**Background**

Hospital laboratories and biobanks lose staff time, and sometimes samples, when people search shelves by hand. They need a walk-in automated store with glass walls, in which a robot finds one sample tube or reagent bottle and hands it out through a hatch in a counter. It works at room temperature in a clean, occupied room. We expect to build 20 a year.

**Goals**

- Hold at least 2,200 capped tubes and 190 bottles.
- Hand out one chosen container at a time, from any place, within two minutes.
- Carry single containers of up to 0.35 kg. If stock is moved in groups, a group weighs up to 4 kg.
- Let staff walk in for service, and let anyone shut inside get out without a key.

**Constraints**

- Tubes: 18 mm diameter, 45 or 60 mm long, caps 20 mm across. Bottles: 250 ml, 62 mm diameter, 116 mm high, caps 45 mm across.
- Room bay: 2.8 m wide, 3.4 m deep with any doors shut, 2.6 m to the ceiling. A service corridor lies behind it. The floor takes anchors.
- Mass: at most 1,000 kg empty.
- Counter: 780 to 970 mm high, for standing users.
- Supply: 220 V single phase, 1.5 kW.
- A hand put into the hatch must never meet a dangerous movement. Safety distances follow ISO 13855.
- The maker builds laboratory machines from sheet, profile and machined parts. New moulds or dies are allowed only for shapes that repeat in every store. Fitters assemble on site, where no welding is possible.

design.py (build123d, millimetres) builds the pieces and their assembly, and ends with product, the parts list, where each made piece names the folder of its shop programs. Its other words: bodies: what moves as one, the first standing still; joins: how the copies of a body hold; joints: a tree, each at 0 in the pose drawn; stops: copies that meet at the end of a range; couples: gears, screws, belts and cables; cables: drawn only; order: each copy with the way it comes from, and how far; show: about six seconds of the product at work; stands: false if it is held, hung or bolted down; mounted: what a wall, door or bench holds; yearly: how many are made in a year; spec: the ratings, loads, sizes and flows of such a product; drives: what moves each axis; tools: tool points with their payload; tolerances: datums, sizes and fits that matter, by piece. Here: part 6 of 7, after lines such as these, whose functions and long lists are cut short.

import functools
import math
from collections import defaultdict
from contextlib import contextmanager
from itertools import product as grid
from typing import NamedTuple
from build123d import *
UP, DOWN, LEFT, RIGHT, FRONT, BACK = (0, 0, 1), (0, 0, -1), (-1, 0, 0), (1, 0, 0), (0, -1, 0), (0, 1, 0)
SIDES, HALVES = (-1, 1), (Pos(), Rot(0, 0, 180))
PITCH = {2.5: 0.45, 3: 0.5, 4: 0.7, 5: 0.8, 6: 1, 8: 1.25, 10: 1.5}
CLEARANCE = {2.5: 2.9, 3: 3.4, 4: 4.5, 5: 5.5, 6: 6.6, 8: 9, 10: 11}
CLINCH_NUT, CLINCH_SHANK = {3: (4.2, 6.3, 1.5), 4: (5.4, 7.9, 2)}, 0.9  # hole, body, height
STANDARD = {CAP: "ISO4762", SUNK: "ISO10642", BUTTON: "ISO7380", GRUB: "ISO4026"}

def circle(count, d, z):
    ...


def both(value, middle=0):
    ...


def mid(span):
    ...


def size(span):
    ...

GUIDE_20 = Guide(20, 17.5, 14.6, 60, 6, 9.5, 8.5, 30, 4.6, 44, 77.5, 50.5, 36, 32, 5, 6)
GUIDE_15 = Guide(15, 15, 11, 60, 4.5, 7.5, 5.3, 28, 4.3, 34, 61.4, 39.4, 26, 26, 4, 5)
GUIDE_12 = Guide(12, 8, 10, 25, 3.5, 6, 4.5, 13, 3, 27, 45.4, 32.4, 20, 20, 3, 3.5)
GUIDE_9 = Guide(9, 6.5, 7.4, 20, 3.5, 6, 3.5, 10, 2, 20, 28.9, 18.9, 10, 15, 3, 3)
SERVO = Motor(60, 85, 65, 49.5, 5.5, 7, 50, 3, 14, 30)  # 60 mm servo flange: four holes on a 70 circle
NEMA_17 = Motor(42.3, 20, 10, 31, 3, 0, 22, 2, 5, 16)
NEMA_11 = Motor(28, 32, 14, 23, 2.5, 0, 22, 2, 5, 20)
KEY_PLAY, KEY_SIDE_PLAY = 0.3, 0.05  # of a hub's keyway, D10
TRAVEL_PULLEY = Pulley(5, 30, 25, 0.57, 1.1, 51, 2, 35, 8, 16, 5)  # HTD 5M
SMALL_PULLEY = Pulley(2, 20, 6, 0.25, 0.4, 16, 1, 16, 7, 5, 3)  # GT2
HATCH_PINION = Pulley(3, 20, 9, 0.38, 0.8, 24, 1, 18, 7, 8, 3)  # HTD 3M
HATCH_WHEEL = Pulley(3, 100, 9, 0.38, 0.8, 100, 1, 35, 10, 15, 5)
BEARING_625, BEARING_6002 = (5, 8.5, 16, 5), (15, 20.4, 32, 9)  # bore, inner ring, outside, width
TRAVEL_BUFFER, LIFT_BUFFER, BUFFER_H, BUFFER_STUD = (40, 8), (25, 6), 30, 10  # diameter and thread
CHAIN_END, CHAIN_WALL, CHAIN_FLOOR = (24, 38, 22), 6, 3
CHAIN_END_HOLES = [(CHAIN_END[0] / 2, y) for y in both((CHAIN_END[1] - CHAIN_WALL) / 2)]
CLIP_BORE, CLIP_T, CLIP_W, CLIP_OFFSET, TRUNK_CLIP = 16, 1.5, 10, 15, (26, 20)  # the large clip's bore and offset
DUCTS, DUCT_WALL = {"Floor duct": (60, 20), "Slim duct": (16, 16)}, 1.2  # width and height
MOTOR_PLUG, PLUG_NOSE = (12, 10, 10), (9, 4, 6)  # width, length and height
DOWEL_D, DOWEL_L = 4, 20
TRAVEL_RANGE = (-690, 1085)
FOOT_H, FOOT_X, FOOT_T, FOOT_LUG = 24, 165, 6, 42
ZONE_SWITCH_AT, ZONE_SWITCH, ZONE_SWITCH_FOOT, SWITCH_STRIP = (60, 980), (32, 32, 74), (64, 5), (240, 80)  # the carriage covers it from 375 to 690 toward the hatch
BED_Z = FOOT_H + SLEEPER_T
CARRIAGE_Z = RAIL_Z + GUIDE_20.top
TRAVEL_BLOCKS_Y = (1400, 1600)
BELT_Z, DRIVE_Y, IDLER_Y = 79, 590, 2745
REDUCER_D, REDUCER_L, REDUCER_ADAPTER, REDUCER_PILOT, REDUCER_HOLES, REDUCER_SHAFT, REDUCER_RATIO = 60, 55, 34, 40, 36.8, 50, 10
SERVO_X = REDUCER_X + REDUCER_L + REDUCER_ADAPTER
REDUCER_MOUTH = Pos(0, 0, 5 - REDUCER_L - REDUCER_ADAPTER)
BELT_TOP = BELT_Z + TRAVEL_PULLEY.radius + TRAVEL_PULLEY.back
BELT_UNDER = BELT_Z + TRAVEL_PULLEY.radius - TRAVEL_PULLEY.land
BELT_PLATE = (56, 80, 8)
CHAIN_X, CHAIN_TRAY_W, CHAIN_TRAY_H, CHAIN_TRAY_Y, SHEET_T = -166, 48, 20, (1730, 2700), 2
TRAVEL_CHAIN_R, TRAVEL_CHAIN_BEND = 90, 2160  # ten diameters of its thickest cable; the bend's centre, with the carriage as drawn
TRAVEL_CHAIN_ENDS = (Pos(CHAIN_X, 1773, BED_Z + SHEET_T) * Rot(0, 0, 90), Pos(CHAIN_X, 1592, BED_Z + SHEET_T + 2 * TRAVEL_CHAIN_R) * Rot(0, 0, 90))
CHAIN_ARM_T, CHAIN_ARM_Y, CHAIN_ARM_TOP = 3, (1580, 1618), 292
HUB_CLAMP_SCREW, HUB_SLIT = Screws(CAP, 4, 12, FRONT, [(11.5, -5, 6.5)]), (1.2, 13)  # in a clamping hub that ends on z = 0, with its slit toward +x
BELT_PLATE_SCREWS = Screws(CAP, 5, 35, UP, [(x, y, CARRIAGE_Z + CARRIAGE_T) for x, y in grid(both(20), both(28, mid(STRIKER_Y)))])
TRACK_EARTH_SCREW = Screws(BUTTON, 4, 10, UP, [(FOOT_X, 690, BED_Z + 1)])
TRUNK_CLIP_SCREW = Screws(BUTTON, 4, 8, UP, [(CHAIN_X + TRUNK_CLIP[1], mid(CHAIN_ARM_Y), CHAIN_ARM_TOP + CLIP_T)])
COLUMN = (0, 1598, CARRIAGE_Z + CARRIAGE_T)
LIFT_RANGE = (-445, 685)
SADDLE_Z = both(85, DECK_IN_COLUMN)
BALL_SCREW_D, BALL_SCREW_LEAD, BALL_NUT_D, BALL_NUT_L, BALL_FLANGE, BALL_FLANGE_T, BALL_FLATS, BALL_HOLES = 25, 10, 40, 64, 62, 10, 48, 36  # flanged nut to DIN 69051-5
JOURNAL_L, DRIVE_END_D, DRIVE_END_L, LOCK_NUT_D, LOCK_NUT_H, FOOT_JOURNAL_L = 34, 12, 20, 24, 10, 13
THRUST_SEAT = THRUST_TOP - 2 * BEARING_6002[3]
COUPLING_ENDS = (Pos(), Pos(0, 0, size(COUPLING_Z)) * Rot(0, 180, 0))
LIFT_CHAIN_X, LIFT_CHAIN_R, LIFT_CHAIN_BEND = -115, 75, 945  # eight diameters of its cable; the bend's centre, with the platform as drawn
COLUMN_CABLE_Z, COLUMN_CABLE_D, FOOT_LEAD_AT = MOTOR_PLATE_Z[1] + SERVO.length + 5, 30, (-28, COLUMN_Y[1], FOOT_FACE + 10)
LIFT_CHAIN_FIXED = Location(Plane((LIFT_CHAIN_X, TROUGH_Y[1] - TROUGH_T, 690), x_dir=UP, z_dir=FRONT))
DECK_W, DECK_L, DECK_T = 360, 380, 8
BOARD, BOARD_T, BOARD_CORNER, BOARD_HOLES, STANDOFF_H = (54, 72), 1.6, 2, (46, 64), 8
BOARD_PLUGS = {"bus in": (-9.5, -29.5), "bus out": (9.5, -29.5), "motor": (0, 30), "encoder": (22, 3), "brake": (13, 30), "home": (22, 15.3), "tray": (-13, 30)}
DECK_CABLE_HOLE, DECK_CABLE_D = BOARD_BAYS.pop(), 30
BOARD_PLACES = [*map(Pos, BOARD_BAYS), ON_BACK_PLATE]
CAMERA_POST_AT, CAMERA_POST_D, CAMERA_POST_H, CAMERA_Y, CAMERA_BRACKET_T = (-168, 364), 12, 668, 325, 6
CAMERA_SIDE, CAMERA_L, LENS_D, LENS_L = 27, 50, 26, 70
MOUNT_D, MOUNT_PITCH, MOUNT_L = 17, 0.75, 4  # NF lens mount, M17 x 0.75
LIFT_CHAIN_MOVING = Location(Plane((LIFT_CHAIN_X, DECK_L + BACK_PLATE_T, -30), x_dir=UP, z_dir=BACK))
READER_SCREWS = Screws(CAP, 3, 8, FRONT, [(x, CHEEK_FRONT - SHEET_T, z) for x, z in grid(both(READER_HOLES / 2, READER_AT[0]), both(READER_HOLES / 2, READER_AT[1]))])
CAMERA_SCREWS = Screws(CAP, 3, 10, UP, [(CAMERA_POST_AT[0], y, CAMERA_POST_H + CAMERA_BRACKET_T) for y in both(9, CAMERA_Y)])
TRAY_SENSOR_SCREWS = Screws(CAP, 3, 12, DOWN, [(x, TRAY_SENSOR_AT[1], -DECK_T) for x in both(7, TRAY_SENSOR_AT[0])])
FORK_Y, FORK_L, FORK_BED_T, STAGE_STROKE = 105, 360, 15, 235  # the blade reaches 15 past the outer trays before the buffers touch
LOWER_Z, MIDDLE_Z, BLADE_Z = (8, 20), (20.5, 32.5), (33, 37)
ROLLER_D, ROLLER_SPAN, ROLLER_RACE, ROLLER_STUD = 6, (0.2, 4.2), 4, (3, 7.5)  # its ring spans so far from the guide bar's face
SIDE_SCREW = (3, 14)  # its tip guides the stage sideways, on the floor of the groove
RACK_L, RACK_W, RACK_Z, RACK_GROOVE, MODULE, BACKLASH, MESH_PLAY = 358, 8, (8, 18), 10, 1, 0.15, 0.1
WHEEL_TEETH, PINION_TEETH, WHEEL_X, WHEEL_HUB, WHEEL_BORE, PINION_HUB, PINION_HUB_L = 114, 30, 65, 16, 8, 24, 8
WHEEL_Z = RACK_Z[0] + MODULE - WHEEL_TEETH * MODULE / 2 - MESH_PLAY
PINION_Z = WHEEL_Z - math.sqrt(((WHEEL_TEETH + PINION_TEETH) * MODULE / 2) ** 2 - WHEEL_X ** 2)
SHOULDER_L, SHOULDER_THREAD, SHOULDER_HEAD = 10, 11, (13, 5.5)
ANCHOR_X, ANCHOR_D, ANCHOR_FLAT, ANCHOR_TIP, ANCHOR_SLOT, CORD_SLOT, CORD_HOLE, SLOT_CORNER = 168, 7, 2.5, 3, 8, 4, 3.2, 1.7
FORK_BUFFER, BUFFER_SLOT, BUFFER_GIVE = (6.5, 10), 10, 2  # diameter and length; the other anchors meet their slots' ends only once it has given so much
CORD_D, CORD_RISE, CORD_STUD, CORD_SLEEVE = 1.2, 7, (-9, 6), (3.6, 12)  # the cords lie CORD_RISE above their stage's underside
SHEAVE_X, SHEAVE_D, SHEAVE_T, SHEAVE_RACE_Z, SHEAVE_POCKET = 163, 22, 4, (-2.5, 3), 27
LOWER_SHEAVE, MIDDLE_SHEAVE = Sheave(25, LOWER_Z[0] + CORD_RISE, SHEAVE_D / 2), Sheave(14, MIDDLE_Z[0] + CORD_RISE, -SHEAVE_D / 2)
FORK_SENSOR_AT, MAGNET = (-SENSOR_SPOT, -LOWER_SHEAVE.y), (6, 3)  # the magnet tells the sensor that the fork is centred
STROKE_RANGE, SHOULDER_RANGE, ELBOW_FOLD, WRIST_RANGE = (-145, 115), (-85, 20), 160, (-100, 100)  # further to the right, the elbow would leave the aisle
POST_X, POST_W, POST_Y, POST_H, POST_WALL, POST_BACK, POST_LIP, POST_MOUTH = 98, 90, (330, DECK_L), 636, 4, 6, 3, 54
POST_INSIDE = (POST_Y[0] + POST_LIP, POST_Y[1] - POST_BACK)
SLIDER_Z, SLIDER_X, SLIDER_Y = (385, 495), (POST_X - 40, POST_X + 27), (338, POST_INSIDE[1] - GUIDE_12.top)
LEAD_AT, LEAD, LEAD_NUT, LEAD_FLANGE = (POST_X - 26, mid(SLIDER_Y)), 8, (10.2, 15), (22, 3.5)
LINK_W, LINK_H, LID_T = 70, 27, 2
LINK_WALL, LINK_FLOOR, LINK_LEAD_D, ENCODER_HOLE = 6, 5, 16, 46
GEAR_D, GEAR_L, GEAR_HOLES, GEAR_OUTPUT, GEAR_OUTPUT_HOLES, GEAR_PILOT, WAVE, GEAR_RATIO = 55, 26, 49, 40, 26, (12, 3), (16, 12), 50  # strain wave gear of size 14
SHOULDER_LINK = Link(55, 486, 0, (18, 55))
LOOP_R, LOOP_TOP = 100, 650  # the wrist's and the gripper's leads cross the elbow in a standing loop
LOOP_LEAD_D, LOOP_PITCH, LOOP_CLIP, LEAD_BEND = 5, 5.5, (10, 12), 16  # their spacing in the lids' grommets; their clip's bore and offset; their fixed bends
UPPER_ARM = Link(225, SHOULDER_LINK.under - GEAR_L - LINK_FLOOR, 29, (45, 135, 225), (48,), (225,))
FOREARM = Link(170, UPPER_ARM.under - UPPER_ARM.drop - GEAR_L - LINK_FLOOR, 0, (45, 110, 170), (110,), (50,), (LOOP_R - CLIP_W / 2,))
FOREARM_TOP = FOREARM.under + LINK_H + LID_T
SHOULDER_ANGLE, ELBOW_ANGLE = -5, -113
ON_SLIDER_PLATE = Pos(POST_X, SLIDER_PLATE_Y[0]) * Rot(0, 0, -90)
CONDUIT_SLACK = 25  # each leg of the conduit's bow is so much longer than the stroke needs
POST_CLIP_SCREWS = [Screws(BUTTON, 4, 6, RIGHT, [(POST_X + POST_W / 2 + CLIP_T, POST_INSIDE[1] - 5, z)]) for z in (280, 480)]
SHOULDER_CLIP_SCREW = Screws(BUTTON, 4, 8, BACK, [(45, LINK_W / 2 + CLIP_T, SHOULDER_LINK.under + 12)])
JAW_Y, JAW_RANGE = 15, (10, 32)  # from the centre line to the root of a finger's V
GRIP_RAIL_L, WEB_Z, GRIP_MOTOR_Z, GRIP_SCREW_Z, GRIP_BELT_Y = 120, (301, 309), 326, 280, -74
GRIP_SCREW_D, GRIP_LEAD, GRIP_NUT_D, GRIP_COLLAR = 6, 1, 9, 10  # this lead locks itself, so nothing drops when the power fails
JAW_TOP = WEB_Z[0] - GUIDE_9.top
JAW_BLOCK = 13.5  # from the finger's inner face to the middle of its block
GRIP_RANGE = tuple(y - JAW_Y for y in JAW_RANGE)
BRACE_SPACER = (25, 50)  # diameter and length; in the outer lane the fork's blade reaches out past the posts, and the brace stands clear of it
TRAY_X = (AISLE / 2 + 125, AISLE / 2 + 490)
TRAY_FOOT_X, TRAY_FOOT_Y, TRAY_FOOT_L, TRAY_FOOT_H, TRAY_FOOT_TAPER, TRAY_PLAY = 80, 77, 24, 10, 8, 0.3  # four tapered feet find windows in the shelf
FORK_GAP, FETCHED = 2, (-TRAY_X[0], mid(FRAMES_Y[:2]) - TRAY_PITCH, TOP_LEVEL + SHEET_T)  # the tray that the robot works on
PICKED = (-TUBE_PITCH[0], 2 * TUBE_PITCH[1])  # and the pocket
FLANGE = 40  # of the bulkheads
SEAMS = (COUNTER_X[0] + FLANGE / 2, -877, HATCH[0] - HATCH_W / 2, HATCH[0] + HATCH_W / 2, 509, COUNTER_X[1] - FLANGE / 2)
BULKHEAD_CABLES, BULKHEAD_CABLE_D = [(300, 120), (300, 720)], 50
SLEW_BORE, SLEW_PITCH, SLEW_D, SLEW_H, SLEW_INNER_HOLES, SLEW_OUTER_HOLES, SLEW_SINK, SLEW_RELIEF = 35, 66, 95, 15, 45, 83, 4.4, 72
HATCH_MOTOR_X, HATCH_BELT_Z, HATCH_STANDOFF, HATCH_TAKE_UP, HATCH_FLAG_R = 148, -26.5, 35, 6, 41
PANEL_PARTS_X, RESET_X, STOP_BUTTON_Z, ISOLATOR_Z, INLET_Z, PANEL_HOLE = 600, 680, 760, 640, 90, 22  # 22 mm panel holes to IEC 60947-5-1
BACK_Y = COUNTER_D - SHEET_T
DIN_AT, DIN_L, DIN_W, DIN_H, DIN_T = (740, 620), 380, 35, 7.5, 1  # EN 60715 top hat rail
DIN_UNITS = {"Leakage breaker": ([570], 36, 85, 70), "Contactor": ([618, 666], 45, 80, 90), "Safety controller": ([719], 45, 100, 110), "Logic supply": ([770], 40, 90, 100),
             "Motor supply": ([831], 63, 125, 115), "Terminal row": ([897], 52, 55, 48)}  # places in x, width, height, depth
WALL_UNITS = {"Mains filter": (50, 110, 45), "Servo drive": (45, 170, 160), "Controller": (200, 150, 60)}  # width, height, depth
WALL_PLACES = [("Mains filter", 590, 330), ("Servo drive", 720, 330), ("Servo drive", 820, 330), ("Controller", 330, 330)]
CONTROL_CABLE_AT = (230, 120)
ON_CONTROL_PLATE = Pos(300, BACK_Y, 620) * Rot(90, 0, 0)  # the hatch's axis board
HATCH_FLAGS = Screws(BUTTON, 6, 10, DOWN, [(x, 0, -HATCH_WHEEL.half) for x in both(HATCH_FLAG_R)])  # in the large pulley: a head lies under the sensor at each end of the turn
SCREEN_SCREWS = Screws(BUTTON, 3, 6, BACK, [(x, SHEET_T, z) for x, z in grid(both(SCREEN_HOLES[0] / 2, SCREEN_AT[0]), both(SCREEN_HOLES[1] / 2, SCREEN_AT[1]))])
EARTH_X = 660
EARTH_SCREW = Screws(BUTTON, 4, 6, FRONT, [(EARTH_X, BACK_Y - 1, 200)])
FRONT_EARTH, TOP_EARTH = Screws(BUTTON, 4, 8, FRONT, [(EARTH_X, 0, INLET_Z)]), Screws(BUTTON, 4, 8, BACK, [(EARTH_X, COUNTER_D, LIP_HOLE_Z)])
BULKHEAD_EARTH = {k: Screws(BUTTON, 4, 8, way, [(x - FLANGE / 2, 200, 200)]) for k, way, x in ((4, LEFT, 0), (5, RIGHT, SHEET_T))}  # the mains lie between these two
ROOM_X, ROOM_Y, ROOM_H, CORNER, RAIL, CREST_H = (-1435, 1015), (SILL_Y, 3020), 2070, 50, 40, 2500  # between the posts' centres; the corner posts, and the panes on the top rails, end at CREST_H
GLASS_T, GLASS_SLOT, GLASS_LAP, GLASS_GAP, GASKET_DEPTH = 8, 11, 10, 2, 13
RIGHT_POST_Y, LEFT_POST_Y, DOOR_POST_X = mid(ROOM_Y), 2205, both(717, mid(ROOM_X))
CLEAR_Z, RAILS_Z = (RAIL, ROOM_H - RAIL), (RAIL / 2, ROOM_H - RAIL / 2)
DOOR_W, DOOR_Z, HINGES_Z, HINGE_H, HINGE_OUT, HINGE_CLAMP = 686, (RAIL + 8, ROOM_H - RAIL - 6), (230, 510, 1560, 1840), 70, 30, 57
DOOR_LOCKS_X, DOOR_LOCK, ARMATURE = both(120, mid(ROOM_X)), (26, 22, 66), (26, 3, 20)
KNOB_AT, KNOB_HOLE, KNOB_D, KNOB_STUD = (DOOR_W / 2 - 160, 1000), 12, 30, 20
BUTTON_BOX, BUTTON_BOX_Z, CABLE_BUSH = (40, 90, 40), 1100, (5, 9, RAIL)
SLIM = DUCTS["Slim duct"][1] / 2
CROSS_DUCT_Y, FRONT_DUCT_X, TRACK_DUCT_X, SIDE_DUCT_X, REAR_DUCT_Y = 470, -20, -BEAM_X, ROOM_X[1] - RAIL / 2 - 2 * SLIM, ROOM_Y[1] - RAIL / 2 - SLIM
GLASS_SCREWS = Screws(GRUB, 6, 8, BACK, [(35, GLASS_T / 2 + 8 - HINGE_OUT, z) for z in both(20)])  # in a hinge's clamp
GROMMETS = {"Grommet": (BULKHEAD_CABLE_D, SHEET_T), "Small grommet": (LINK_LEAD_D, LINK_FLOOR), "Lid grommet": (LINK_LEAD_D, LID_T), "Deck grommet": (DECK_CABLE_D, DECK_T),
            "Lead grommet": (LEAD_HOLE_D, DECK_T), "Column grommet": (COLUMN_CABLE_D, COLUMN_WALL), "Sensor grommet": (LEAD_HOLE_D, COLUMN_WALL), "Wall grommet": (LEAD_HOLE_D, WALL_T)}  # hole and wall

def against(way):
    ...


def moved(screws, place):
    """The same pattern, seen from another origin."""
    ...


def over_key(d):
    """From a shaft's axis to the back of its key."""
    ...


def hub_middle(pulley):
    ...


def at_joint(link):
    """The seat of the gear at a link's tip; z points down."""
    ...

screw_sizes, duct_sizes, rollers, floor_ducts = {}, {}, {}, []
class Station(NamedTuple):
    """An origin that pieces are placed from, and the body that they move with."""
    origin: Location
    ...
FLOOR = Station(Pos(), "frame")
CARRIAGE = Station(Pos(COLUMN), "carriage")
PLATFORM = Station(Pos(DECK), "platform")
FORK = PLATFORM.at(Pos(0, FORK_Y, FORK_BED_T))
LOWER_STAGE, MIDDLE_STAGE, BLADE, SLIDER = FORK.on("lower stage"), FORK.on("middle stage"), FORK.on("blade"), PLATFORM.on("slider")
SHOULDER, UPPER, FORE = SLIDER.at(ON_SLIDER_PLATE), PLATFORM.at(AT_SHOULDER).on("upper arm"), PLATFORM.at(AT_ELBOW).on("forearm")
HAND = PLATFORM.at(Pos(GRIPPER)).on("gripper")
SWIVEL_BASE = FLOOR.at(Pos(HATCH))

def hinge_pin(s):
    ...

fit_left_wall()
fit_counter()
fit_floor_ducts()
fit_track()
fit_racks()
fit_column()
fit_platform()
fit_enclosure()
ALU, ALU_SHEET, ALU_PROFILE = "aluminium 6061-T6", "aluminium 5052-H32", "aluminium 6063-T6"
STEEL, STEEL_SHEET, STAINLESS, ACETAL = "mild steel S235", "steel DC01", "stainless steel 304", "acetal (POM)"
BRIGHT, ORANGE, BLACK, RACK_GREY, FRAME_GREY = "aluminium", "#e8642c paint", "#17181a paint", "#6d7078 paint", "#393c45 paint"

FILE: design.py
MADE = {
    (STEEL, "#55585e paint"): ["Drive base", "Sleeper", "Idler base", "Track beam", "Rail pad", "Jack block", "Switch strip", "Rack base"],
    (ALU, BRIGHT): ["Drive bracket", "Idler bracket", "Stop bracket", "Carriage plate", "Striker", "Motor plate", "Thrust plate", "Bearing cap", "Foot plate", "Column cap", "Saddle",
                    "Nut bracket", "Gusset", "Back plate", "Cheek", "Deck", "Front beam", "Camera bracket", "Fork bed", "Middle stage", "Blade", "Blade anchor", "Gear plate", "Post block", "Slider",
                    "Slider plate", "Shoulder", "Upper arm", "Forearm", "Neck", "Gripper web", "Finger", "Hatch plate", "Hub", "Swivel beam"],
    (ALU, ORANGE): ["Post head"],
    (ALU_SHEET, ORANGE): ["Shoulder lid", "Upper arm lid", "Forearm lid"],
    (ALU, "#a9a483 paint"): ["Camera foot"],
    (ALU, BLACK): ["Gripper left", "Gripper right", "End plate"],
    (ALU_PROFILE, BRIGHT): ["Column", "Picker post", "Cross rail", "Left sill", "Right sill"],
    (ALU_PROFILE, RACK_GREY): ["Rack post", "Rack brace"],
    (ALU_PROFILE, FRAME_GREY): ["Corner post", "Middle post", "Wall post", "Door post", "Front rail", "Rear rail", "Rear sill", "Right rail", "Left rail"],
    (ALU_SHEET, BRIGHT): ["Chain tray", "Chain arm", "Column cover", "Post cover", "Long shelf", "Short shelf", "Scanner bracket"],
    (ALU_SHEET, "#8d9099 paint"): ["Front cover"],
    (ALU_SHEET, BLACK): ["Hood"],
    (ALU_SHEET, "#e4e6ea paint"): ["Wall panel", "Detector panel"],
    (STEEL_SHEET, "#d9d4d2 paint"): ["Bulkhead", "Outer front", "Inner front", "Bowed front", "Screen front", "Switch front", "Left back", "Hatch back", "Control plate"],
    (STAINLESS, "stainless steel"): ["Trough", "Left top", "Right top", "Apron"],
    (ACETAL, "#e0cf82 plastic"): ["Receiving rack"],
    (ACETAL, "#e8e8e4 plastic"): ["Blade gib"],
    ("ABS", "#4a4a52 plastic"): ["Nest"],
    ("steel C45", "blackened steel"): ["Fork rack", "Pinion", "Fork guide", "Stage guide"],
    ("alloy steel 42CrMo4", "blackened steel"): ["Lower stage"],
    ("stainless steel 303", "stainless steel"): ["Bed anchor", "Stage anchor", "Tray pin"],
    ("alloy steel 42CrMo4", "chrome"): ["Camera post"],
    ("phosphor bronze", "bronze"): ["Idler gear"],
    ("rubber NBR", "black rubber"): ["Finger pad", "Nest star"],
    ("ABS", "#26272b plastic"): ["Tube tray", "Bottle tray"],
    ("FR4", "green"): ["Axis board"],
}


def threads(d, starts, way, length, male=False, pitch=None):
    return [{"male": male, "d": d, "pitch": pitch or PITCH[d], "from": list(start), "to": list(Vector(start) + Vector(way) * length)} for start in starts]


def square(pitch, z, across=None):
    return [(x, y, z) for x, y in grid(both(pitch / 2), both((across or pitch) / 2))]


def taken_by(screws, skip, length):
    """The threads that a pattern of screws goes into, which begin so far below its seats."""
    return threads(screws.d, [Vector(seat) - Vector(screws.way) * skip for seat in screws.seats], against(screws.way), length)


def bought(name, material="steel", finish=None, grams=None, threads=None, **more):
    given = {"bought": name, "material": material, "finish": finish, "grams": grams, "threads": threads, **more}
    return {key: value for key, value in given.items() if value}


def guide_block(name, guide, grams):
    return bought(name, grams=grams, threads=threads(guide.thread, square(guide.along, guide.top, guide.across), DOWN, guide.deep))


def pulley(name, sizes, flat, *more):
    return bought(name, "aluminium", threads=[*threads(sizes.screw, [(flat, 0, hub_middle(sizes))], RIGHT, sizes.hub / 2 - flat), *more])


def tapped_flange(motor):
    return threads(motor.hole, square(motor.pitch, 0), DOWN, 4.5)


def panel_device(name, finish):
    return bought(name, "plastic", finish, threads=threads(PANEL_HOLE, [(0, 0, 0)], DOWN, 14, True, 1.5))


RAIL_20, RAIL_15 = "profile rail HGR20 with sealed blocks HGH20CA", "profile rail HGR15 with sealed blocks HGH15CA"
RAIL_12, RAIL_9 = "miniature profile rail MGN12 with blocks MGN12H", "miniature profile rail MGN9 with blocks MGN9C"
SERVO_60 = "AC servo motor 60 mm, 220 V 400 W, 1.27 N m, 3000 rpm, with absolute safety encoder and 24 V spring brake 1.5 N m"
REDUCER = "planetary gearbox 60 mm, 10:1, keyed shaft 16 on taper roller bearings, for 3200 N across the middle of the shaft"
JOINT_GEAR = "strain wave gear unit of size 14, 50:1, 5.4 N m, with crossed roller output bearing"
BALL_SCREW = f"ball screw {BALL_SCREW_D} x {BALL_SCREW_LEAD}, root 21.9, with flanged nut and machined ends"
ENCODER = "multi-turn absolute RS-485 encoder"
STEPPER_57 = f"stepper motor 57 mm, 24 V 2 A, 1.2 N m, with {ENCODER}"
GEARED_STEPPER = STEPPER_57 + " and planetary gear head 5:1, keyed shaft 12"
STEPPER_42 = f"flat stepper motor 42 mm, 24 V 1 A, 0.13 N m, with {ENCODER}"
STEPPER_28 = f"stepper motor 28 mm, 24 V 0.7 A, 0.06 N m, with {ENCODER}"
LEAD_STEPPER = f"lead screw stepper motor 42 mm, 24 V 1.7 A, 0.5 N m, Tr8 x 8 with nut, {ENCODER} and 24 V spring brake 0.3 N m"
GRIP_SCREW = "lead screw Tr6 x 1, right and left hand, with two bronze nuts"
THRUST_BEARING = "angular contact ball bearing 7002, 15 x 32 x 9, one of a matched pair"
SLEWING_RING = "crossed roller bearing 35 x 95 x 15, both rings counterbored, sealed"
BIG_IDLER = "idler pulley HTD 5M, 30 teeth, on sealed ball bearings with spacer sleeve"
SHEAVE, HINGE = "cord sheave 22 mm on a ball bearing", "glass door hinge for 8 mm glass with 90 degree stop"
ROLLER = "miniature cam follower 6 x 4 on needle bearing, M3 stud, for 360 N"
CAMERA, DETECTOR = "smart camera 24 V 3 W for codes and positions, with CAN port and terminator", "flame and smoke detector 24 V 1 W"
BOTTLES, GLAZING = "reagent bottles 250 ml with screw caps, tray of 6", "glazing channel EPDM for 8 mm glass, cut to length"
DARK, PALE, RUBBER = "#202124 plastic", "#c9cbcd plastic", "black rubber"
BOUGHT = {
    "Levelling foot": bought("bolt-down levelling foot M10 with lock nut and captive base", threads=threads(10, [(0, 0, 0)], UP, 25, True)),
    "Floor anchor": bought("wedge anchor M10 x 90 with nut and washer"),
    "Travel rail": bought(RAIL_20, grams=4600), "Travel block": guide_block(RAIL_20, GUIDE_20, 300),
    "Lift rail": bought(RAIL_15, grams=1940), "Lift block": guide_block(RAIL_15, GUIDE_15, 180),
    "Long rail": bought(RAIL_12, grams=240), "Small block": guide_block(RAIL_12, GUIDE_12, 54),
    "Grip rail": bought(RAIL_9, grams=43), "Grip block": guide_block(RAIL_9, GUIDE_9, 16),
    "Reducer": bought(REDUCER, grams=950, threads=threads(5, square(REDUCER_HOLES, 0), DOWN, 8) + threads(5, square(SERVO.pitch, -REDUCER_L - REDUCER_ADAPTER), UP, 12)),
    "Reducer output": bought(REDUCER, grams=330), "Reducer input": bought(REDUCER, grams=150, threads=taken_by(moved(HUB_CLAMP_SCREW, REDUCER_MOUTH), 5.6, 10)),
    "Travel servo": bought(SERVO_60, finish=BLACK, grams=1400), "Travel rotor": bought(SERVO_60, grams=400),
    "Lift servo": bought(SERVO_60, finish=BLACK, grams=1400), "Lift rotor": bought(SERVO_60, grams=400),
    "Stepper": bought(STEPPER_57, finish=BLACK, grams=620), "Stepper rotor": bought(STEPPER_57, grams=210),
    "Fork motor": bought(GEARED_STEPPER, finish=BLACK, grams=1150), "Fork rotor": bought(GEARED_STEPPER, grams=400),
    "Joint motor": bought(STEPPER_42, finish=BLACK, grams=140, threads=tapped_flange(NEMA_17)), "Joint rotor": bought(STEPPER_42, grams=30),
    "Joint gear": bought(JOINT_GEAR, "aluminium", grams=170, threads=threads(3, circle(4, GEAR_HOLES, 0), UP, 7)),
    "Gear output": bought(JOINT_GEAR, grams=130, threads=threads(3, circle(6, GEAR_OUTPUT_HOLES, GEAR_L), DOWN, 7)),
    "Wave generator": bought(JOINT_GEAR, threads=threads(3, [(NEMA_17.shaft / 2, 0, WAVE[1] / 2)], RIGHT, (WAVE[0] - NEMA_17.shaft) / 2)),
    "Grip motor": bought(STEPPER_28, finish=BLACK, grams=105, threads=tapped_flange(NEMA_11)), "Grip rotor": bought(STEPPER_28, grams=25),
    "Stroke motor": bought(LEAD_STEPPER, finish=BLACK, grams=480, threads=tapped_flange(NEMA_17)), "Lead screw": bought(LEAD_STEPPER, grams=310), "Lead nut": bought(LEAD_STEPPER, "bronze", grams=12),
    "Ball screw": bought(BALL_SCREW, grams=4600, threads=threads(BEARING_6002[0], [(0, 0, -2 * BEARING_6002[3])], DOWN, 15, True, 1)), "Ball nut": bought(BALL_SCREW, grams=470),
    "Lock nut": bought("self-locking bearing nut M15 x 1", threads=threads(BEARING_6002[0], [(0, 0, 0)], DOWN, LOCK_NUT_H, pitch=1)),
    "Grip screw": bought(GRIP_SCREW, grams=33), "Grip nut": bought(GRIP_SCREW, "bronze", grams=5),
    "Coupling": bought("disc coupling with clamping hubs, 14 and 12 mm, 6 N m", "aluminium", threads=[t for end in COUPLING_ENDS for t in taken_by(moved(HUB_CLAMP_SCREW, end), 5.6, 10)]),
    "Thrust bearing": bought(THRUST_BEARING), "Thrust bearing inner": bought(THRUST_BEARING),
    "Foot bearing": {"bought": "BEARING 6002"}, "Foot bearing inner": {"bought": "BEARING 6002"},
    "Small bearing": {"bought": "BEARING 625"}, "Small bearing inner": {"bought": "BEARING 625"},
    "Slewing ring": bought(SLEWING_RING, grams=400), "Slewing ring inner": bought(SLEWING_RING, grams=280),
    "Circlip": bought("circlip DIN 471 15 x 1", "spring steel", flexible=True),
    "Travel pulley": pulley("timing pulley HTD 5M, 30 teeth, 25 wide, keyed", TRAVEL_PULLEY, over_key(TRAVEL_PULLEY.bore) + KEY_PLAY),
    "Small pulley": pulley("timing pulley GT2, 20 teeth, 6 wide", SMALL_PULLEY, SMALL_PULLEY.bore / 2),
    "Hatch pinion": pulley("timing pulley HTD 3M, 20 teeth, 9 wide", HATCH_PINION, HATCH_PINION.bore / 2),
    "Hatch wheel": pulley("timing pulley HTD 3M, 100 teeth, 9 wide, bored and tapped to order", HATCH_WHEEL, HATCH_WHEEL.bore / 2, *taken_by(HATCH_FLAGS, 0, 2 * HATCH_WHEEL.half)),
    "Idler race": bought(BIG_IDLER), "Idler wheel": bought(BIG_IDLER, "aluminium"),
    "Sheave race": bought(SHEAVE), "Sheave": bought(SHEAVE, "aluminium"),
    "Roller stud": bought(ROLLER, threads=threads(ROLLER_STUD[0], [(0, 0, 0)], DOWN, ROLLER_STUD[1], True)), "Roller": bought(ROLLER),
    "Side screw": bought("acetal set screw M3 x 14 with rounded tip", "plastic", "#e8e8e4 plastic", threads=threads(SIDE_SCREW[0], [(0, 0, 1)], UP, SIDE_SCREW[1] - 1, True)),
    "Fork buffer": bought("rubber buffer sleeve 3.6 x 6.5 x 10, polyurethane 90 Shore A", "rubber", RUBBER), "Magnet": {"bought": f"MAGNET {MAGNET[0]}x{MAGNET[1]}"},
    "Travel belt": bought("timing belt HTD 5M, 25 wide, steel cord, cut to length", "rubber", RUBBER),
    "Grip belt": bought("timing belt GT2, 6 wide, 132 long, endless", "rubber", RUBBER), "Hatch belt": bought("timing belt HTD 486-3M, 9 wide, endless", "rubber", RUBBER),
    "Belt plate": bought("toothed clamp plate for HTD 5M belt, 25 wide, tapped M5", "aluminium", threads=taken_by(BELT_PLATE_SCREWS, COLUMN[2] - BELT_TOP, BELT_TOP - BELT_UNDER + BELT_PLATE[2])),
    **{name: bought(f"rubber buffer {d} x {BUFFER_H} with M{thread} stud", "rubber", RUBBER, threads=threads(thread, [(0, 0, 0)], DOWN, BUFFER_STUD, True))
       for name, (d, thread) in (("Travel buffer", TRAVEL_BUFFER), ("Lift buffer", LIFT_BUFFER))},
    "Shoulder screw": bought("shoulder screw ISO 7379 8 x 10, M6, with thread lock", threads=threads(6, [(0, 0, 0)], DOWN, SHOULDER_THREAD, True)),
    "Cord stud": bought(f"M3 stud terminal, swaged on a 7 x 49 steel cord of {CORD_D} mm", threads=threads(3, [(0, 0, CORD_STUD[0])], UP, size(CORD_STUD), True)),
    "Dowel": {"bought": f"ISO2338 {DOWEL_D}x{DOWEL_L}"},
    "Slot washer": {"bought": "ISO7089 M6"}, "Frame washer": bought("heavy washer DIN 7349, 8.4 x 21 x 4"),
    "Board standoff": bought("hexagon standoff M3 x 8, male and female", "brass", threads=threads(3, [(0, 0, STANDOFF_H)], DOWN, 6) + threads(3, [(0, 0, 0)], DOWN, 6, True)),
    "Motor standoff": bought(f"hexagon standoff M4 x {HATCH_STANDOFF}, female", threads=threads(4, [(0, 0, 0)], UP, HATCH_STANDOFF)),
    "Apron spacer": bought("spacer sleeve 4.5 x 8 x 30", "aluminium"),
    "Brace spacer": bought(f"spacer sleeve {CLEARANCE[6]} x {BRACE_SPACER[0]} x {BRACE_SPACER[1]}", "aluminium"),
    "Home sensor": bought("flat inductive sensor 24 V, 3 mm range", "plastic", DARK),
    "Centre sensor": bought("flat magnetic field sensor 24 V", "plastic", DARK),
    "Limit sensor": bought("flat reflex light sensor 24 V with background suppression, range set from 20 to 50 mm", "plastic", DARK),  # it switches 16 mm before the travel's buffers, 6 before the lift's
    "Chain end": bought("end link of a cable chain 22 x 38, with strain relief and brass threads", "plastic", DARK, threads=threads(3, [(x, y, 0) for x, y in CHAIN_END_HOLES], UP, CHAIN_END[2] / 2)),
    "Cable clip": bought(f"cable clip {CLIP_BORE} mm for an M4 screw", "plastic", DARK), "Trunk clip": bought(f"cable clip {TRUNK_CLIP[0]} mm for an M4 screw", "plastic", DARK),
    **{name: bought(f"cable duct {width} x {height} with lid and adhesive back, cut to {length}", "plastic", "#393c45 plastic") for name, (width, height, length) in duct_sizes.items()},
    "Motor plug": bought("keyed plug of a hybrid lead: four coil cores, and the encoder's supply and pair in a shield of their own", "plastic", PALE),
    "Zone switch": bought("inductive safety switch 24 V, two outputs that are on while it is free, 8 mm range on aluminium", "plastic", "#e2c218 plastic", 180),
    "Hatch scanner": bought("safety laser scanner 24 V 6 W, 30 mm resolution, 60 ms, two outputs", "plastic", "#e2c218 plastic", 500),  # its upright field lies 20 behind the glass
    "Cable bush": bought("cable bush, rubber sleeve 5 x 9 x 40", "rubber", RUBBER),
    "Stop box": bought("emergency stop button in a narrow box, two break contacts", "plastic", "#e2c218 plastic", 130),
    "Reset box": bought("key switch in a narrow box: off with the key drawn, on, and spring-return reset", "plastic", PALE, 130),
    "Tray sensor": bought("reflex light sensor 24 V", "plastic", PALE, threads=taken_by(TRAY_SENSOR_SCREWS, DECK_T, 5)),
    "Code reader": bought("fixed barcode reader 24 V 2 W with two CAN ports", "plastic", DARK, threads=taken_by(READER_SCREWS, SHEET_T, 7)),
    "Camera": bought(CAMERA, "aluminium", "#4f86b4 paint", 60, threads(3, [(0, y - CAMERA_Y, 0) for _, y, _ in CAMERA_SCREWS.seats], DOWN, 6) + threads(MOUNT_D, [(0, 0, -CAMERA_L)], UP, MOUNT_L + 2, pitch=MOUNT_PITCH)),
    "Lens": bought("wide angle lens 3.5 mm, NF mount", "aluminium", BLACK, 70, threads(MOUNT_D, [(0, 0, 0)], UP, MOUNT_L, male=True, pitch=MOUNT_PITCH)),
    "Touch screen": bought("touch screen 10 inch, 24 V 12 W", "plastic", "#23222b plastic", 1500, taken_by(SCREEN_SCREWS, SHEET_T, 5)),
    "Stop button": panel_device("emergency stop button 22 mm, two break contacts", "#c0281e plastic"),
    "Reset button": panel_device("push button 22 mm, one make contact", "#2a5db0 plastic"),
    "Isolator": panel_device("main switch 22 mm, two poles, 250 V 20 A", DARK), "Mains inlet": panel_device("locking mains inlet 22 mm, three poles, 250 V 16 A", DARK),
    "Panel nut": bought("panel nut M22 x 1.5", "plastic", DARK, threads=threads(PANEL_HOLE, [(0, 0, 0)], UP, 6, pitch=1.5)),
    "DIN rail": bought("top hat rail 35 x 7.5"), "Earth terminal": bought("toothed ring terminal M4 for the earth wire", "copper"),
    "Leakage breaker": bought("residual current circuit breaker with overload fuse, 230 V 10 A, 30 mA, with rail clip", "plastic", PALE, 220),
    "Contactor": bought("contactor 12 A with mirror contact, coil 24 V, with rail clip", "plastic", PALE, 400),
    "Safety controller": bought("safety controller 24 V, two channels, with monitored reset, relay outputs 6 A and status port, with rail clip", "plastic", "#e2c218 plastic", 250),
    "Logic supply": bought("power supply 220 V to 24 V 5 A 120 W, with rail clip", "plastic", PALE, 450),
    "Motor supply": bought("power supply 220 V to 24 V 10 A 240 W, with rail clip", "aluminium", grams=1000),
    "Terminal row": bought("row of eight fused terminals with earth terminal, with rail clip", "plastic", PALE, 140),
    "Mains filter": bought("mains filter 250 V 10 A", grams=400),
    "Servo drive": bought("servo drive 220 V 400 W, 2.8 A, 8.4 A peak, with brake output, braking resistor, two-channel safe torque off and safely limited speed", "plastic", DARK, 1000),
    "Controller": bought("fanless industrial computer with motion controller, 24 V 30 W", "aluminium", BLACK, 1800),
    "Detector": bought(DETECTOR, "plastic", "#ecebe8 plastic", 200, threads(4, [(x, 0, 0) for x in both(30)], UP, 10)), "Detector lens": bought(DETECTOR, "plastic", "#8c2f36 plastic", 30),
    "Hinge leaf": bought(HINGE, "aluminium", FRAME_GREY), "Hinge clamp": bought(HINGE, "aluminium", FRAME_GREY, threads=taken_by(GLASS_SCREWS, 0, GLASS_SCREWS.length)),
    "Door lock": bought("magnetic door lock 24 V 4 W, 150 N, with two-channel safety switch", "aluminium", "#bdb69c paint"),  # a person inside can push the door open
    "Door armature": bought("coded armature plate for the door lock, for bonding to glass", finish="#bdb69c paint"),
    "Outer knob": bought("glass door knob 30 mm with M8 stud and bush", "aluminium", threads=threads(8, [(0, 0, 1 - GLASS_T)], DOWN, KNOB_STUD + 1 - GLASS_T, True)),
    "Inner knob": bought("glass door knob 30 mm, tapped M8", "aluminium", threads=threads(8, [(0, 0, 0)], UP, 14)),
    **{name: bought(f"cable grommet for a hole of {hole} mm in a wall of {wall} mm", "rubber", RUBBER) for name, (hole, wall) in GROMMETS.items() if name != "Lid grommet"},
    "Lid grommet": bought(f"slit cable grommet that grips two leads of {LOOP_LEAD_D} mm, for a hole of {LINK_LEAD_D} mm in a wall of {LID_T} mm", "rubber", RUBBER),
    "Loop clip": bought(f"cable clip {LOOP_CLIP[0]} mm for an M4 screw", "plastic", DARK),
    **{f"Clinch nut M{d}": {"bought": f"CLINCH M{d}"} for d in CLINCH_NUT},
    "Earth nut": {"bought": "ISO4032 M4"}, "Idler nut": {"bought": "ISO7040 M10"}, "Rack nut": {"bought": "ISO7040 M6"}, "Cord nut": {"bought": "ISO10511 M3"},
    "Post cap": bought("end cap with ribbed plug for 30 mm profile", "plastic", "#55575e plastic"),
    **{name: bought(f"toughened glass 8 mm, {name.lower()}, cut to size, edges polished", "glass", "clear") for name in ("Front pane", "Left pane", "Right pane", "Rear pane", "End crest", "Side crest", "Door")},
    **{name + " gasket": bought(GLAZING + f" ({name.lower()})", "rubber", RUBBER) for name in ("Front", "Left", "Right", "Rear", "Left sill", "Right sill", "Post", "Front post", "End crest", "Side crest", "Crest post")},
    "Joint strip": bought("clear polycarbonate H section for 8 mm glass, cut to length", "plastic", "clear"),
    "Tube": bought("sample tube 18 x 45 with cap", "plastic", "#4a1c16 plastic", prop=True),
    "Short tubes": bought("sample tubes 18 x 45 with caps, tray of 35", "plastic", "#302a2c plastic", prop=True),
    "Short tubes less one": bought("sample tubes 18 x 45 with caps, tray of 34", "plastic", "#302a2c plastic", prop=True),
    "Long tubes": bought("sample tubes 18 x 60 with caps, tray of 35", "plastic", "#2c2426 plastic", prop=True),
    "Bottles": bought(BOTTLES, "plastic", "#47231f plastic", prop=True), "Bottle caps": bought(BOTTLES, "plastic", DARK, prop=True),
    **{name: {"bought": f"{STANDARD[kind]} M{d}x{length}"} for name, (kind, d, length) in screw_sizes.items()},
}


def joint(name, kind, station, moves, at, axis, **more):
    return {"name": name, "type": kind, "on": station.body, "moves": moves, "at": station.point(at), "axis": list(axis), **more}


def slide(name, station, moves, at, axis, span, **more):
    return joint(name, "slide", station, moves, at, axis, range=list(span), **more)


def spindle(body, station, at, axis):
    return joint(body, "hinge", station, body, at, axis)


def arm_joint(name, station, link, moves, span, **more):
    """A joint of the picker's arm, and its motor's rotor."""
    seat = tuple(at_joint(link).position)
    return [joint(name, "hinge", station, moves, seat, UP, range=list(span), **more), spindle(name + " rotor", station, seat, UP)]


def stops(name, span, *pairs):
    return [{"joint": name, "at": end, "between": list(pair)} for end, pair in zip(span, pairs)]


def drive(name, motor, rotor, rated, peak, speed, brake=False):
    return {"joint": name, "by": [motor, rotor], "rated": rated, "peak": peak, "speed": speed, "brake": brake}


def per_mm(pulley):
    """Degrees that a pulley turns for each mm of belt."""
    return 360 / (pulley.pitch * pulley.teeth)


ARM_JOINTS = list(enumerate(("shoulder", "elbow", "wrist"), 1))
STAGE_RANGE, TRAY_LIFT, TRAY_SWING, TUBE_LIFT = both(STAGE_STROKE), TRAY_FOOT_H + 10, 300000, 120
FOLLOWER_RANGE = both(STAGE_STROKE + BUFFER_GIVE)

JOINTS = [
    slide("travel", FLOOR, "carriage", (0, mid(TRAVEL_BLOCKS_Y), CARRIAGE_Z), BACK, TRAVEL_RANGE),
    spindle("travel pulley", FLOOR, (0, DRIVE_Y, BELT_Z), LEFT),
    spindle("travel rotor", FLOOR, (SERVO_X, DRIVE_Y, BELT_Z), LEFT),
    spindle("travel idler", FLOOR, (0, IDLER_Y, BELT_Z), LEFT),
    slide("lift", CARRIAGE, "platform", (0, 0, mid(SADDLE_Z)), UP, LIFT_RANGE),
    spindle("lift screw", CARRIAGE, (0, 0, THRUST_SEAT), DOWN),
    slide("fork", FORK, "lower stage", (0, 0, mid(LOWER_Z)), RIGHT, STAGE_RANGE),
    slide("middle stage", LOWER_STAGE, "middle stage", (0, 0, mid(MIDDLE_Z)), RIGHT, FOLLOWER_RANGE),
    slide("blade", MIDDLE_STAGE, "blade", (0, 0, mid(BLADE_Z)), RIGHT, FOLLOWER_RANGE),
    spindle("left gear", FORK, (-WHEEL_X, 0, WHEEL_Z), BACK),
    spindle("right gear", FORK, (WHEEL_X, 0, WHEEL_Z), BACK),
    spindle("fork rotor", FORK, (0, 0, PINION_Z), BACK),
    *[spindle(f"{level} {side} sheave", station, (s * SHEAVE_X, s * y, z), UP)
      for (level, station, (y, z, _)), (s, side) in grid((("lower", LOWER_STAGE, LOWER_SHEAVE), ("middle", MIDDLE_STAGE, MIDDLE_SHEAVE)), zip(SIDES, ("left", "right")))],
    *[spindle(body, seat, (0, 0, mid(ROLLER_SPAN)), BACK) for body, seat in rollers.items()],
    slide("stroke", PLATFORM, "slider", (POST_X, POST_INSIDE[1], mid(SLIDER_Z)), UP, STROKE_RANGE),
    spindle("lead screw", PLATFORM, (*LEAD_AT, 0), DOWN),
    *arm_joint("shoulder", SHOULDER, SHOULDER_LINK, "upper arm", SHOULDER_RANGE, after={"elbow": 90 - ELBOW_ANGLE}),
    *arm_joint("elbow", UPPER, UPPER_ARM, "forearm", both(ELBOW_FOLD, -ELBOW_ANGLE)),
    *arm_joint("wrist", FORE, FOREARM, "gripper", WRIST_RANGE),
    slide("grip", HAND, "rear finger", (0, JAW_Y + JAW_BLOCK, JAW_TOP), BACK, GRIP_RANGE),
    slide("front finger", HAND, "front finger", (0, -JAW_Y - JAW_BLOCK, JAW_TOP), FRONT, GRIP_RANGE),
    spindle("grip screw", HAND, (0, 0, GRIP_SCREW_Z), FRONT),
    spindle("grip rotor", HAND, (0, GRIP_BELT_Y, GRIP_MOTOR_Z), FRONT),
    joint("hatch", "hinge", SWIVEL_BASE, "swivel", (0, 0, SLEW_H / 2), UP, range=[0, 180]),
    spindle("hatch rotor", SWIVEL_BASE, (HATCH_MOTOR_X, 0, HATCH_BELT_Z), UP),
    *[joint(door, "hinge", hinge_pin(s), door, (0, 0, mid(DOOR_Z)), (0, 0, -s), range=[0, 90], holds_by="hand") for s, door in zip(SIDES, ("left door", "right door"))],
    joint("tray", "turn-slide", FLOOR, "tray", Vector(FETCHED) + (TRAY_X[0] / 2, TRAY_SWING, 0), UP, range={"slide": [0, TRAY_LIFT], "turn": [0, 1]}, loose=True),
    slide("tube", FLOOR.on("tray"), "tube", Vector(FETCHED) + PICKED, UP, (0, TUBE_LIFT), loose=True),
]

COUPLES = [
    {"follows": "travel pulley", "drive": "travel", "ratio": per_mm(TRAVEL_PULLEY), "between": ["Travel pulley-1", "Belt plate-1"], "belt": "Travel belt-1"},
    {"follows": "travel rotor", "drive": "travel pulley", "ratio": REDUCER_RATIO, "between": ["Reducer input-1", "Reducer output-1"], "unit": True},
    {"follows": "travel idler", "drive": "travel pulley", "between": ["Idler wheel-1", "Travel pulley-1"], "belt": "Travel belt-1"},
    {"follows": "lift screw", "drive": "lift", "ratio": 360 / BALL_SCREW_LEAD, "between": ["Ball screw-1", "Ball nut-1"], "unit": True},
    {"follows": "left gear", "drive": "fork", "ratio": 360 / (math.pi * MODULE * WHEEL_TEETH), "between": ["Idler gear-1", "Fork rack-1"]},  # far to the right the other gear has the rack alone
    {"follows": "fork rotor", "drive": "left gear", "ratio": -WHEEL_TEETH / PINION_TEETH, "between": ["Pinion-1", "Idler gear-1"]},
    {"follows": "right gear", "drive": "fork rotor", "ratio": -PINION_TEETH / WHEEL_TEETH, "between": ["Idler gear-2", "Pinion-1"]},
    {"follows": "middle stage", "drive": "fork", "ratio": 1, "cable": True},
    {"follows": "blade", "drive": "middle stage", "ratio": 1, "cable": True},
    {"follows": "lead screw", "drive": "stroke", "ratio": 360 / LEAD, "between": ["Lead screw-1", "Lead nut-1"], "unit": True},
    *[{"follows": name + " rotor", "drive": name, "ratio": -GEAR_RATIO, "between": [f"Wave generator-{k}", f"Gear output-{k}"], "unit": True} for k, name in ARM_JOINTS],
    {"follows": "grip screw", "drive": "grip", "ratio": 360 / GRIP_LEAD, "between": ["Grip screw-1", "Grip nut-1"], "unit": True},
    {"follows": "front finger", "drive": "grip screw", "ratio": GRIP_LEAD / 360, "between": ["Grip nut-2", "Grip screw-1"], "unit": True},
    {"follows": "grip rotor", "drive": "grip screw", "between": ["Small pulley-1", "Small pulley-2"], "belt": "Grip belt-1"},
    {"follows": "hatch rotor", "drive": "hatch", "between": ["Hatch pinion-1", "Hatch wheel-1"], "belt": "Hatch belt-1"},
]

STOPS = [
    *stops("travel", TRAVEL_RANGE, ("Striker-1", "Travel buffer-1"), ("Striker-1", "Travel buffer-2")),
    *stops("lift", LIFT_RANGE, ("Saddle-1", "Lift buffer-3"), ("Nut bracket-1", "Lift buffer-1")),
    *stops("fork", STAGE_RANGE, ("Lower stage-1", "Fork buffer-2"), ("Lower stage-1", "Fork buffer-1")),
    *stops("middle stage", FOLLOWER_RANGE, ("Stage anchor-3", "Lower stage-1"), ("Stage anchor-4", "Lower stage-1")),
    *stops("blade", FOLLOWER_RANGE, ("Blade anchor-2", "Middle stage-1"), ("Blade anchor-1", "Middle stage-1")),
    *stops("stroke", STROKE_RANGE, ("Slider-1", "Post block-1"), ("Slider-1", "Post head-1")),
    *stops("grip", GRIP_RANGE, ("Finger-1", "Grip screw-1"), ("Grip block-1", "End plate-2")),
    *stops("front finger", GRIP_RANGE, ("Finger-2", "Grip screw-1"), ("Grip block-2", "End plate-1")),
    *stops("left door", (0, 90), ("Door-1", "Door lock-1"), ("Hinge clamp-1", "Hinge leaf-1")),
    *stops("right door", (0, 90), ("Door-2", "Door lock-2"), ("Hinge clamp-5", "Hinge leaf-5")),
]


TRUNK_Y, TRUNK_Z = 68, TRUNK_CLIP_SCREW.seats[0][2] + TRUNK_CLIP[0] / 2 - COLUMN[2]  # where the cables pass behind the column


def cable(d, *route, finish=RUBBER):
    """The route lists corners, each from the origin of the station named before it. They are rounded to four diameters, or to their fourth number, where there is room."""
    corners, through = [], []
    for item in route:
        if isinstance(item, Station):
            station = item
        else:
            corners.append((station.body, Vector(*station.point(item[:3])), (*item, 4 * d)[3]))
    for k, (body, corner, radius) in enumerate(corners):
        for sense in SIDES:
            if 0 <= k + sense < len(corners):
                leg = corners[k + sense][1] - corner
                cut = min(radius, (0.495 if 0 < k + sense < len(corners) - 1 else 0.9) * leg.length) if 0 < k < len(corners) - 1 else 0
                through.append([body, [round(v, 2) for v in corner + leg.normalized() * cut], [round(v, 3) for v in leg.normalized() * sense]])
    return {"d": d, "finish": finish, "through": through}


def fork_cord(s, below, stage, above, sheave):
    """From the stud in an anchor under a stage, round the stage's sheave, to the stud in an anchor over it."""
    (y, z, _), stud, out, back = sheave, CORD_STUD[1] + CORD_SLEEVE[1] - ANCHOR_X, (s, 0, 0), (-s, 0, 0)
    low, high = map(sheave.lane, SIDES)
    run = [(below, stud, low, out), (stage, SHEAVE_X, low, out), (stage, SHEAVE_X + SHEAVE_D / 2, y, (0, s if high > low else -s, 0)), (stage, SHEAVE_X, high, back), (above, stud, high, back)]
    return {"d": CORD_D, "finish": "steel", "through": [[station.body, station.point((s * u, s * v, z)), list(way)] for station, u, v, way in run]}


def din(name, end, u=0, out=50, copy=0):
    """Out of the top (end = 1) or bottom (-1) of a unit on the rail."""
    along, _, height, depth = DIN_UNITS[name]
    return [(along[copy] + u, BACK_Y - 0.4 * depth, DIN_AT[1] + end * (height / 2 + z)) for z in (0, out)]


def wall_unit(k, end, u=0, out=50, deep=0.5):
    name, x, z = WALL_PLACES[k]
    return [(x + u, BACK_Y - deep * WALL_UNITS[name][2], z + end * (WALL_UNITS[name][1] / 2 + w)) for w in (0, out)]


def panel_lead(z, v=0, x=PANEL_PARTS_X):
    return [(x, y, z + v) for y in (47, 130)]


def plug(bay, name, out=30):
    """Out of a socket on one of the platform's boards."""
    return [tuple((BOARD_PLACES[bay] * Pos(*BOARD_PLUGS[name], STANDOFF_H + BOARD_T + z)).position) for z in (6, 6 + out)]


def hatch_plug(name):
    return [tuple((ON_CONTROL_PLATE * Pos(*BOARD_PLUGS[name], STANDOFF_H + BOARD_T + z)).position) for z in (6, 50)]


def through_bulkhead(k, hole, start, end, v=0, w=0):
    y, z = BULKHEAD_CABLES[hole]
    return [(SEAMS[k] - FLANGE / 2 + x, y + v, z + w) for x in (start, end)]


def into_room(u, w):
    """Out through the control plate."""
    return [(CONTROL_CABLE_AT[0] + u, y, CONTROL_CABLE_AT[1] + w) for y in (BACK_Y - 70, BACK_Y + 70)]


def safety_run(k):
    """From the safety controller out into the room."""
    v = 12 - 8 * k
    return [*din("Safety controller", -1, 8 * k - 18, 25), (680 + 7 * k, 205, 480), (640 + 7 * k, 205, 140), *through_bulkhead(4, 0, 60, -60, -v, 12), *into_room(v, 12)]


def floor_run(x, end, u, d, rise=0):
    """Down into the duct behind the counter, and on through those under the track that lie at x; u is its place across them."""
    z = DUCT_WALL + d / 2 + 0.5 + rise
    return [(CONTROL_CABLE_AT[0] - 30, CROSS_DUCT_Y + u, z), (x + u, CROSS_DUCT_Y + u, z), (x + u, end, z)]


def travel_loop(u):
    """From the chain's end link in the tray back round its bend, and forward to the one on the chain arm."""
    x, turn = CHAIN_X + u, TRAVEL_CHAIN_BEND + TRAVEL_CHAIN_R
    (_, fixed, low), (_, moving, high) = [(end * Pos(CHAIN_END[0], 0, CHAIN_END[2] / 2)).position for end in TRAVEL_CHAIN_ENDS]
    return [(x, fixed, low), (x, turn, low, TRAVEL_CHAIN_R), (x, turn, high, TRAVEL_CHAIN_R), FLOOR.on("carriage"), (x, moving, high)]


def travel_chain(u, d, rise=0):
    """Through the floor's ducts, over the sleeper's foot into the tray, through the chain, and up and back through the clip on the chain arm."""
    x, loop, turn = CHAIN_X + u, travel_loop(u), CHAIN_ARM_Y[0] - 20
    return [*floor_run(TRACK_DUCT_X, 1475, u, d, rise), (x, 1520, d / 2 + 2 + rise), (x, 1610, 62), (x, 1720, 62), (x, 1755, loop[0][2]), *loop, (x, turn, loop[-1][2]),
            *[(x, y, COLUMN[2] + TRUNK_Z + rise) for y in (turn, COLUMN[1] + TRUNK_Y)]]


def up_the_column(x, y):
    """Through the clips on its back, and in at the top."""
    return [CARRIAGE, (x, y + 4, TRUNK_Z), (x, y, 250), (x, y, 1450), (x, 100, 1520), (x, 100, COLUMN_CABLE_Z)]


def to_lift_sensor(screw):
    """Past a buffer."""
    x, y, z = screw.seats[0]
    return [(FOOT_LEAD_AT[0], 15, z), (FOOT_LEAD_AT[0], y, z), (x - 10, y, z)]


def lift_loop():
    """From the chain's end link in the trough over its bend to the one on the back plate."""
    (x, rising, fixed), moving = [tuple((end * Pos(CHAIN_END[0], 0, CHAIN_END[2] / 2)).position) for end in (LIFT_CHAIN_FIXED, LIFT_CHAIN_MOVING)]
    return [CARRIAGE, (x, rising, fixed), CARRIAGE.on("platform"), *[(x, y, LIFT_CHAIN_BEND + LIFT_CHAIN_R, LIFT_CHAIN_R) for y in (rising, rising - 2 * LIFT_CHAIN_R)], PLATFORM, moving]


def bundled(k, count, radius):
    return [radius * f(2 * math.pi * k / count) for f in (math.cos, math.sin)]


def in_deck_grommet(angle, z):
    """The leads lie in a ring round the trunk, which has no angle."""
    u, v = (0, 0) if angle is None else bundled(angle, 360, 9.5)
    return (DECK_CABLE_HOLE[0] + u, DECK_CABLE_HOLE[1] + v, z)


def below_deck(bay, name, angle, depth):
    """From a board down through the deck."""
    *lead, top = plug(bay, name, 45)
    return [*lead, top, in_deck_grommet(angle, top[2]), in_deck_grommet(angle, -depth)]


def picker_bow(a=0, b=0):
    """From the upper clip on the post over a standing bow, which rolls as the slider moves, to the clip on the shoulder.
    The clips stand so far apart that the conduit keeps a radius of 3.7 diameters or more over the whole stroke, and the leads in it one of ten."""
    ring = Vector(CLIP_BORE / 2, CLIP_OFFSET, 0)
    (x, y, z), (u, v, w) = ring + POST_CLIP_SCREWS[-1].seats[0], (ON_SLIDER_PLATE * Pos(SHOULDER_CLIP_SCREW.seats[0]) * Pos(ring.Y, ring.X)).position
    radius = (y - v) / 2
    top = w + STROKE_RANGE[1] / 2 + radius + CONDUIT_SLACK
    return [PLATFORM, (x + a, y + b, z + CLIP_W / 2), (x + a, y + b, top + b, radius + b), (x + a, v - b, top + b, radius + b), SLIDER, (u + a, v - b, w + CLIP_W / 2)]


def up_the_post(bay, k, down_to):
    """Out through the back plate, up through the clips on the post, over the bow, and down past the shoulder."""
    low, bow = 50 + 5 * k, picker_bow(*bundled(k, 4, 3.6))
    (x, y, _), (u, v, _) = bow[1], bow[-1]
    return [PLATFORM, *below_deck(bay, "motor", 33 * k - 50, low), (25, 305, -low), (100 + 5 * k, 305, -low), (100 + 5 * k, 420, -low), (x, y + 20, 150), (x, y, 230), *bow, (u, v, down_to, 30)]


def into_upper_arm(bay, k):
    """In a loop that hangs near the shoulder's axis, up through the floor, and along the inside."""
    (a, b), x = bundled(k, 3, 2.9), UPPER_ARM.floor_holes[0]
    return [*up_the_post(bay, k, 395), UPPER, (x + a, b, 395, 30), (x + a, b, UPPER_ARM.under + 18, 15)]


def round_bend(x, z, radius, start, end):
    """The corners of an upright bend about that centre, one for each 30 degrees."""
    half = 15 if end > start else -15
    reach = radius / math.cos(math.radians(half))
    return [(x + reach * math.cos(math.radians(a)), z + reach * math.sin(math.radians(a))) for a in range(start + half, end, 2 * half)]


def over_elbow(bay, k):
    """Up through the grommet on the elbow's axis, round the loop, which swings with the forearm, and back into its clip; then down through the lid.
    The loop takes the elbow's twist between grommet and clip, and is laid untwisted in the middle of the range, with the arm straight. The clip sends it outward, clear of the folded upper arm."""
    y, rim, (hole,), (clip,) = SIDES[k % 2] * LOOP_PITCH / 2, UPPER_ARM.under + LINK_H, FOREARM.lid_holes, FOREARM.lid_clips
    ring = FOREARM_TOP + CLIP_T + LOOP_CLIP[0] / 2
    rise = [(UPPER_ARM.length - n * LEAD_BEND, y, z, LEAD_BEND) for n, z in ((3, UPPER_ARM.under + 18), (2, rim - LEAD_BEND), (0, rim - LEAD_BEND), (0, rim + LEAD_BEND))]
    loop = [*round_bend(LOOP_R, LOOP_TOP - LOOP_R, LOOP_R, 180, 0), *round_bend(LOOP_R, ring + LOOP_R, LOOP_R, 0, -90), (clip - CLIP_W + 2, ring), *round_bend(hole + LEAD_BEND, FOREARM_TOP, LEAD_BEND, 60, 270)]
    return [*into_upper_arm(bay, k), *rise, FORE, *[(x, y, z, LOOP_R) for x, z in loop]]


def to_motor_plug(link, lead):
    """The last straight run, from the link's root."""
    x, z = link.length - NEMA_17.side / 2 - MOTOR_PLUG[1], link.under - link.drop + LINK_FLOOR + NEMA_17.length + MOTOR_PLUG[2] / 2
    return [(x - lead, 0, z), (x, 0, z)]


def earth_stud(stud, x=0, out=45):
    """Down out of the ring on a stud."""
    ring = Vector(stud.seats[0]) + Vector(x, 0, 0) - Vector(stud.way) * (SHEET_T + 2)
    return [tuple(ring + Vector(DOWN) * z) for z in (14, out)]


MAINS, EARTH, SIGNAL = 8, "#7fae2c plastic", "#77797c plastic"
CABLES = [
    *[fork_cord(s, *level) for s, level in grid(SIDES, ((FORK, LOWER_STAGE, MIDDLE_STAGE, LOWER_SHEAVE), (LOWER_STAGE, MIDDLE_STAGE, BLADE, MIDDLE_SHEAVE)))],
    # mains
    cable(MAINS, FLOOR, *panel_lead(INLET_Z), *panel_lead(ISOLATOR_Z, -5)[::-1]),
    cable(3, FLOOR, *panel_lead(INLET_Z, -7), (EARTH_X, BACK_Y - 2, 165), (EARTH_X, BACK_Y - 2, EARTH_SCREW.seats[0][2] - 14), finish=EARTH),
    cable(3, FLOOR, *panel_lead(INLET_Z, -4), (880, 180, 100), *din("Terminal row", -1, 16, 440)[::-1], finish=EARTH),
    cable(3, FLOOR, *panel_lead(INLET_Z, 7), (EARTH_X, 60, 40), *earth_stud(FRONT_EARTH)[::-1], finish=EARTH),
    cable(3, FLOOR, *din("Terminal row", 1, 22, 160), (EARTH_X + 60, 360, 810), (EARTH_X, 370, 820), *earth_stud(TOP_EARTH, 0, 26)[::-1], finish=EARTH),
    cable(3, FLOOR, *din("Terminal row", -1, 22, 400), (SEAMS[5] - 60, 200, 140), *earth_stud(BULKHEAD_EARTH[5], SEAMS[5])[::-1], finish=EARTH),
    cable(3, FLOOR, *din("Terminal row", -1, -4, 430), (700, 200, 150), *earth_stud(BULKHEAD_EARTH[4], SEAMS[4])[::-1], finish=EARTH),
    cable(3, FLOOR, *din("Terminal row", -1, 2, 500), *through_bulkhead(4, 0, 60, -60, -10, -15), *into_room(2, -17), (FOOT_X, 505, BED_Z + 6), (FOOT_X, 650, BED_Z + 2),
          (FOOT_X, TRACK_EARTH_SCREW.seats[0][1] - 14, BED_Z + 2), finish=EARTH),
    cable(MAINS, FLOOR, *panel_lead(ISOLATOR_Z, 5), (PANEL_PARTS_X, 280, 712), *din("Leakage breaker", 1)[::-1]),
    cable(MAINS, FLOOR, *din("Leakage breaker", -1), *wall_unit(0, 1)[::-1]),
    cable(MAINS, FLOOR, *wall_unit(0, -1, -18), (650, 290, 210), (650, 290, 490), *din("Logic supply", -1, 8, 70)[::-1]),
    cable(MAINS, FLOOR, *wall_unit(0, -1, -6), (660, 275, 210), (660, 275, 480), *din("Motor supply", -1, -15, 65)[::-1]),
    *[cable(MAINS, FLOOR, *wall_unit(0, -1, 12 * k - 6, 60 + 15 * k), *wall_unit(k, -1, 0, 30 + 15 * k, 0.15)[::-1]) for k in (1, 2)],
    # 24 V and the safety circuit
    cable(5, FLOOR, *din("Logic supply", 1, 8, 65), *din("Terminal row", 1, -15, 82)[::-1]),
    cable(6, FLOOR, *din("Motor supply", 1, -15, 82), *din("Contactor", 1, -10, 105)[::-1]),
    cable(6, FLOOR, *din("Contactor", -1, -10, 35), *din("Contactor", -1, -10, 35, 1)[::-1]),
    cable(6, FLOOR, *din("Contactor", 1, -10, 120, 1), *din("Terminal row", 1, -8, 132)[::-1]),
    cable(4, FLOOR, *din("Logic supply", 1, -8, 35), *din("Safety controller", 1, 18, 30)[::-1]),
    *[cable(4, FLOOR, *din("Safety controller", 1, -12 - 6 * k, 35 - 10 * k), *din("Contactor", 1, 12, 45 - 10 * k, k)[::-1]) for k in (0, 1)],
    *[cable(4, FLOOR, *din("Safety controller", -1, 8 * k, 110 - 5 * k), *wall_unit(k, 1, 0, 30)[::-1], finish=SIGNAL) for k in (1, 2)],
    cable(4, FLOOR, *din("Safety controller", 1, 8, 80), *through_bulkhead(4, 1, 60, -50, 12, -6), *wall_unit(3, 1, 60, 240)[::-1], finish=SIGNAL),
    cable(5, FLOOR, *panel_lead(STOP_BUTTON_Z), (710, 320, 740), *din("Safety controller", 1, 0, 55)[::-1], finish=SIGNAL),
    cable(4, FLOOR, *panel_lead(STOP_BUTTON_Z, x=RESET_X), (720, 310, 750), *din("Safety controller", 1, 4, 65)[::-1], finish=SIGNAL),
    cable(7, FLOOR, *safety_run(0), (255, CROSS_DUCT_Y, SLIM), (SIDE_DUCT_X, CROSS_DUCT_Y, SLIM), (SIDE_DUCT_X, REAR_DUCT_Y, SLIM), *[(DOOR_POST_X[1], REAR_DUCT_Y, z) for z in (SLIM, BUTTON_BOX_Z - BUTTON_BOX[1] / 2)]),
    cable(4, FLOOR, *[(DOOR_POST_X[1], y, BUTTON_BOX_Z) for y in both(RAIL / 2, ROOM_Y[1])]),
    cable(5, FLOOR, *[(DOOR_POST_X[1], REAR_DUCT_Y, z) for z in (BUTTON_BOX_Z + BUTTON_BOX[1] / 2, RAILS_Z[1])], (DOOR_LOCKS_X[1] + DOOR_LOCK[0] / 2, REAR_DUCT_Y, RAILS_Z[1])),
    cable(4, FLOOR, *safety_run(1), *floor_run(FRONT_DUCT_X, 830, 25, 4), *[(ZONE_SWITCH_AT[0], ZONE_SWITCH_AT[1] - y, BED_Z + 34) for y in (90, ZONE_SWITCH[1] / 2)]),
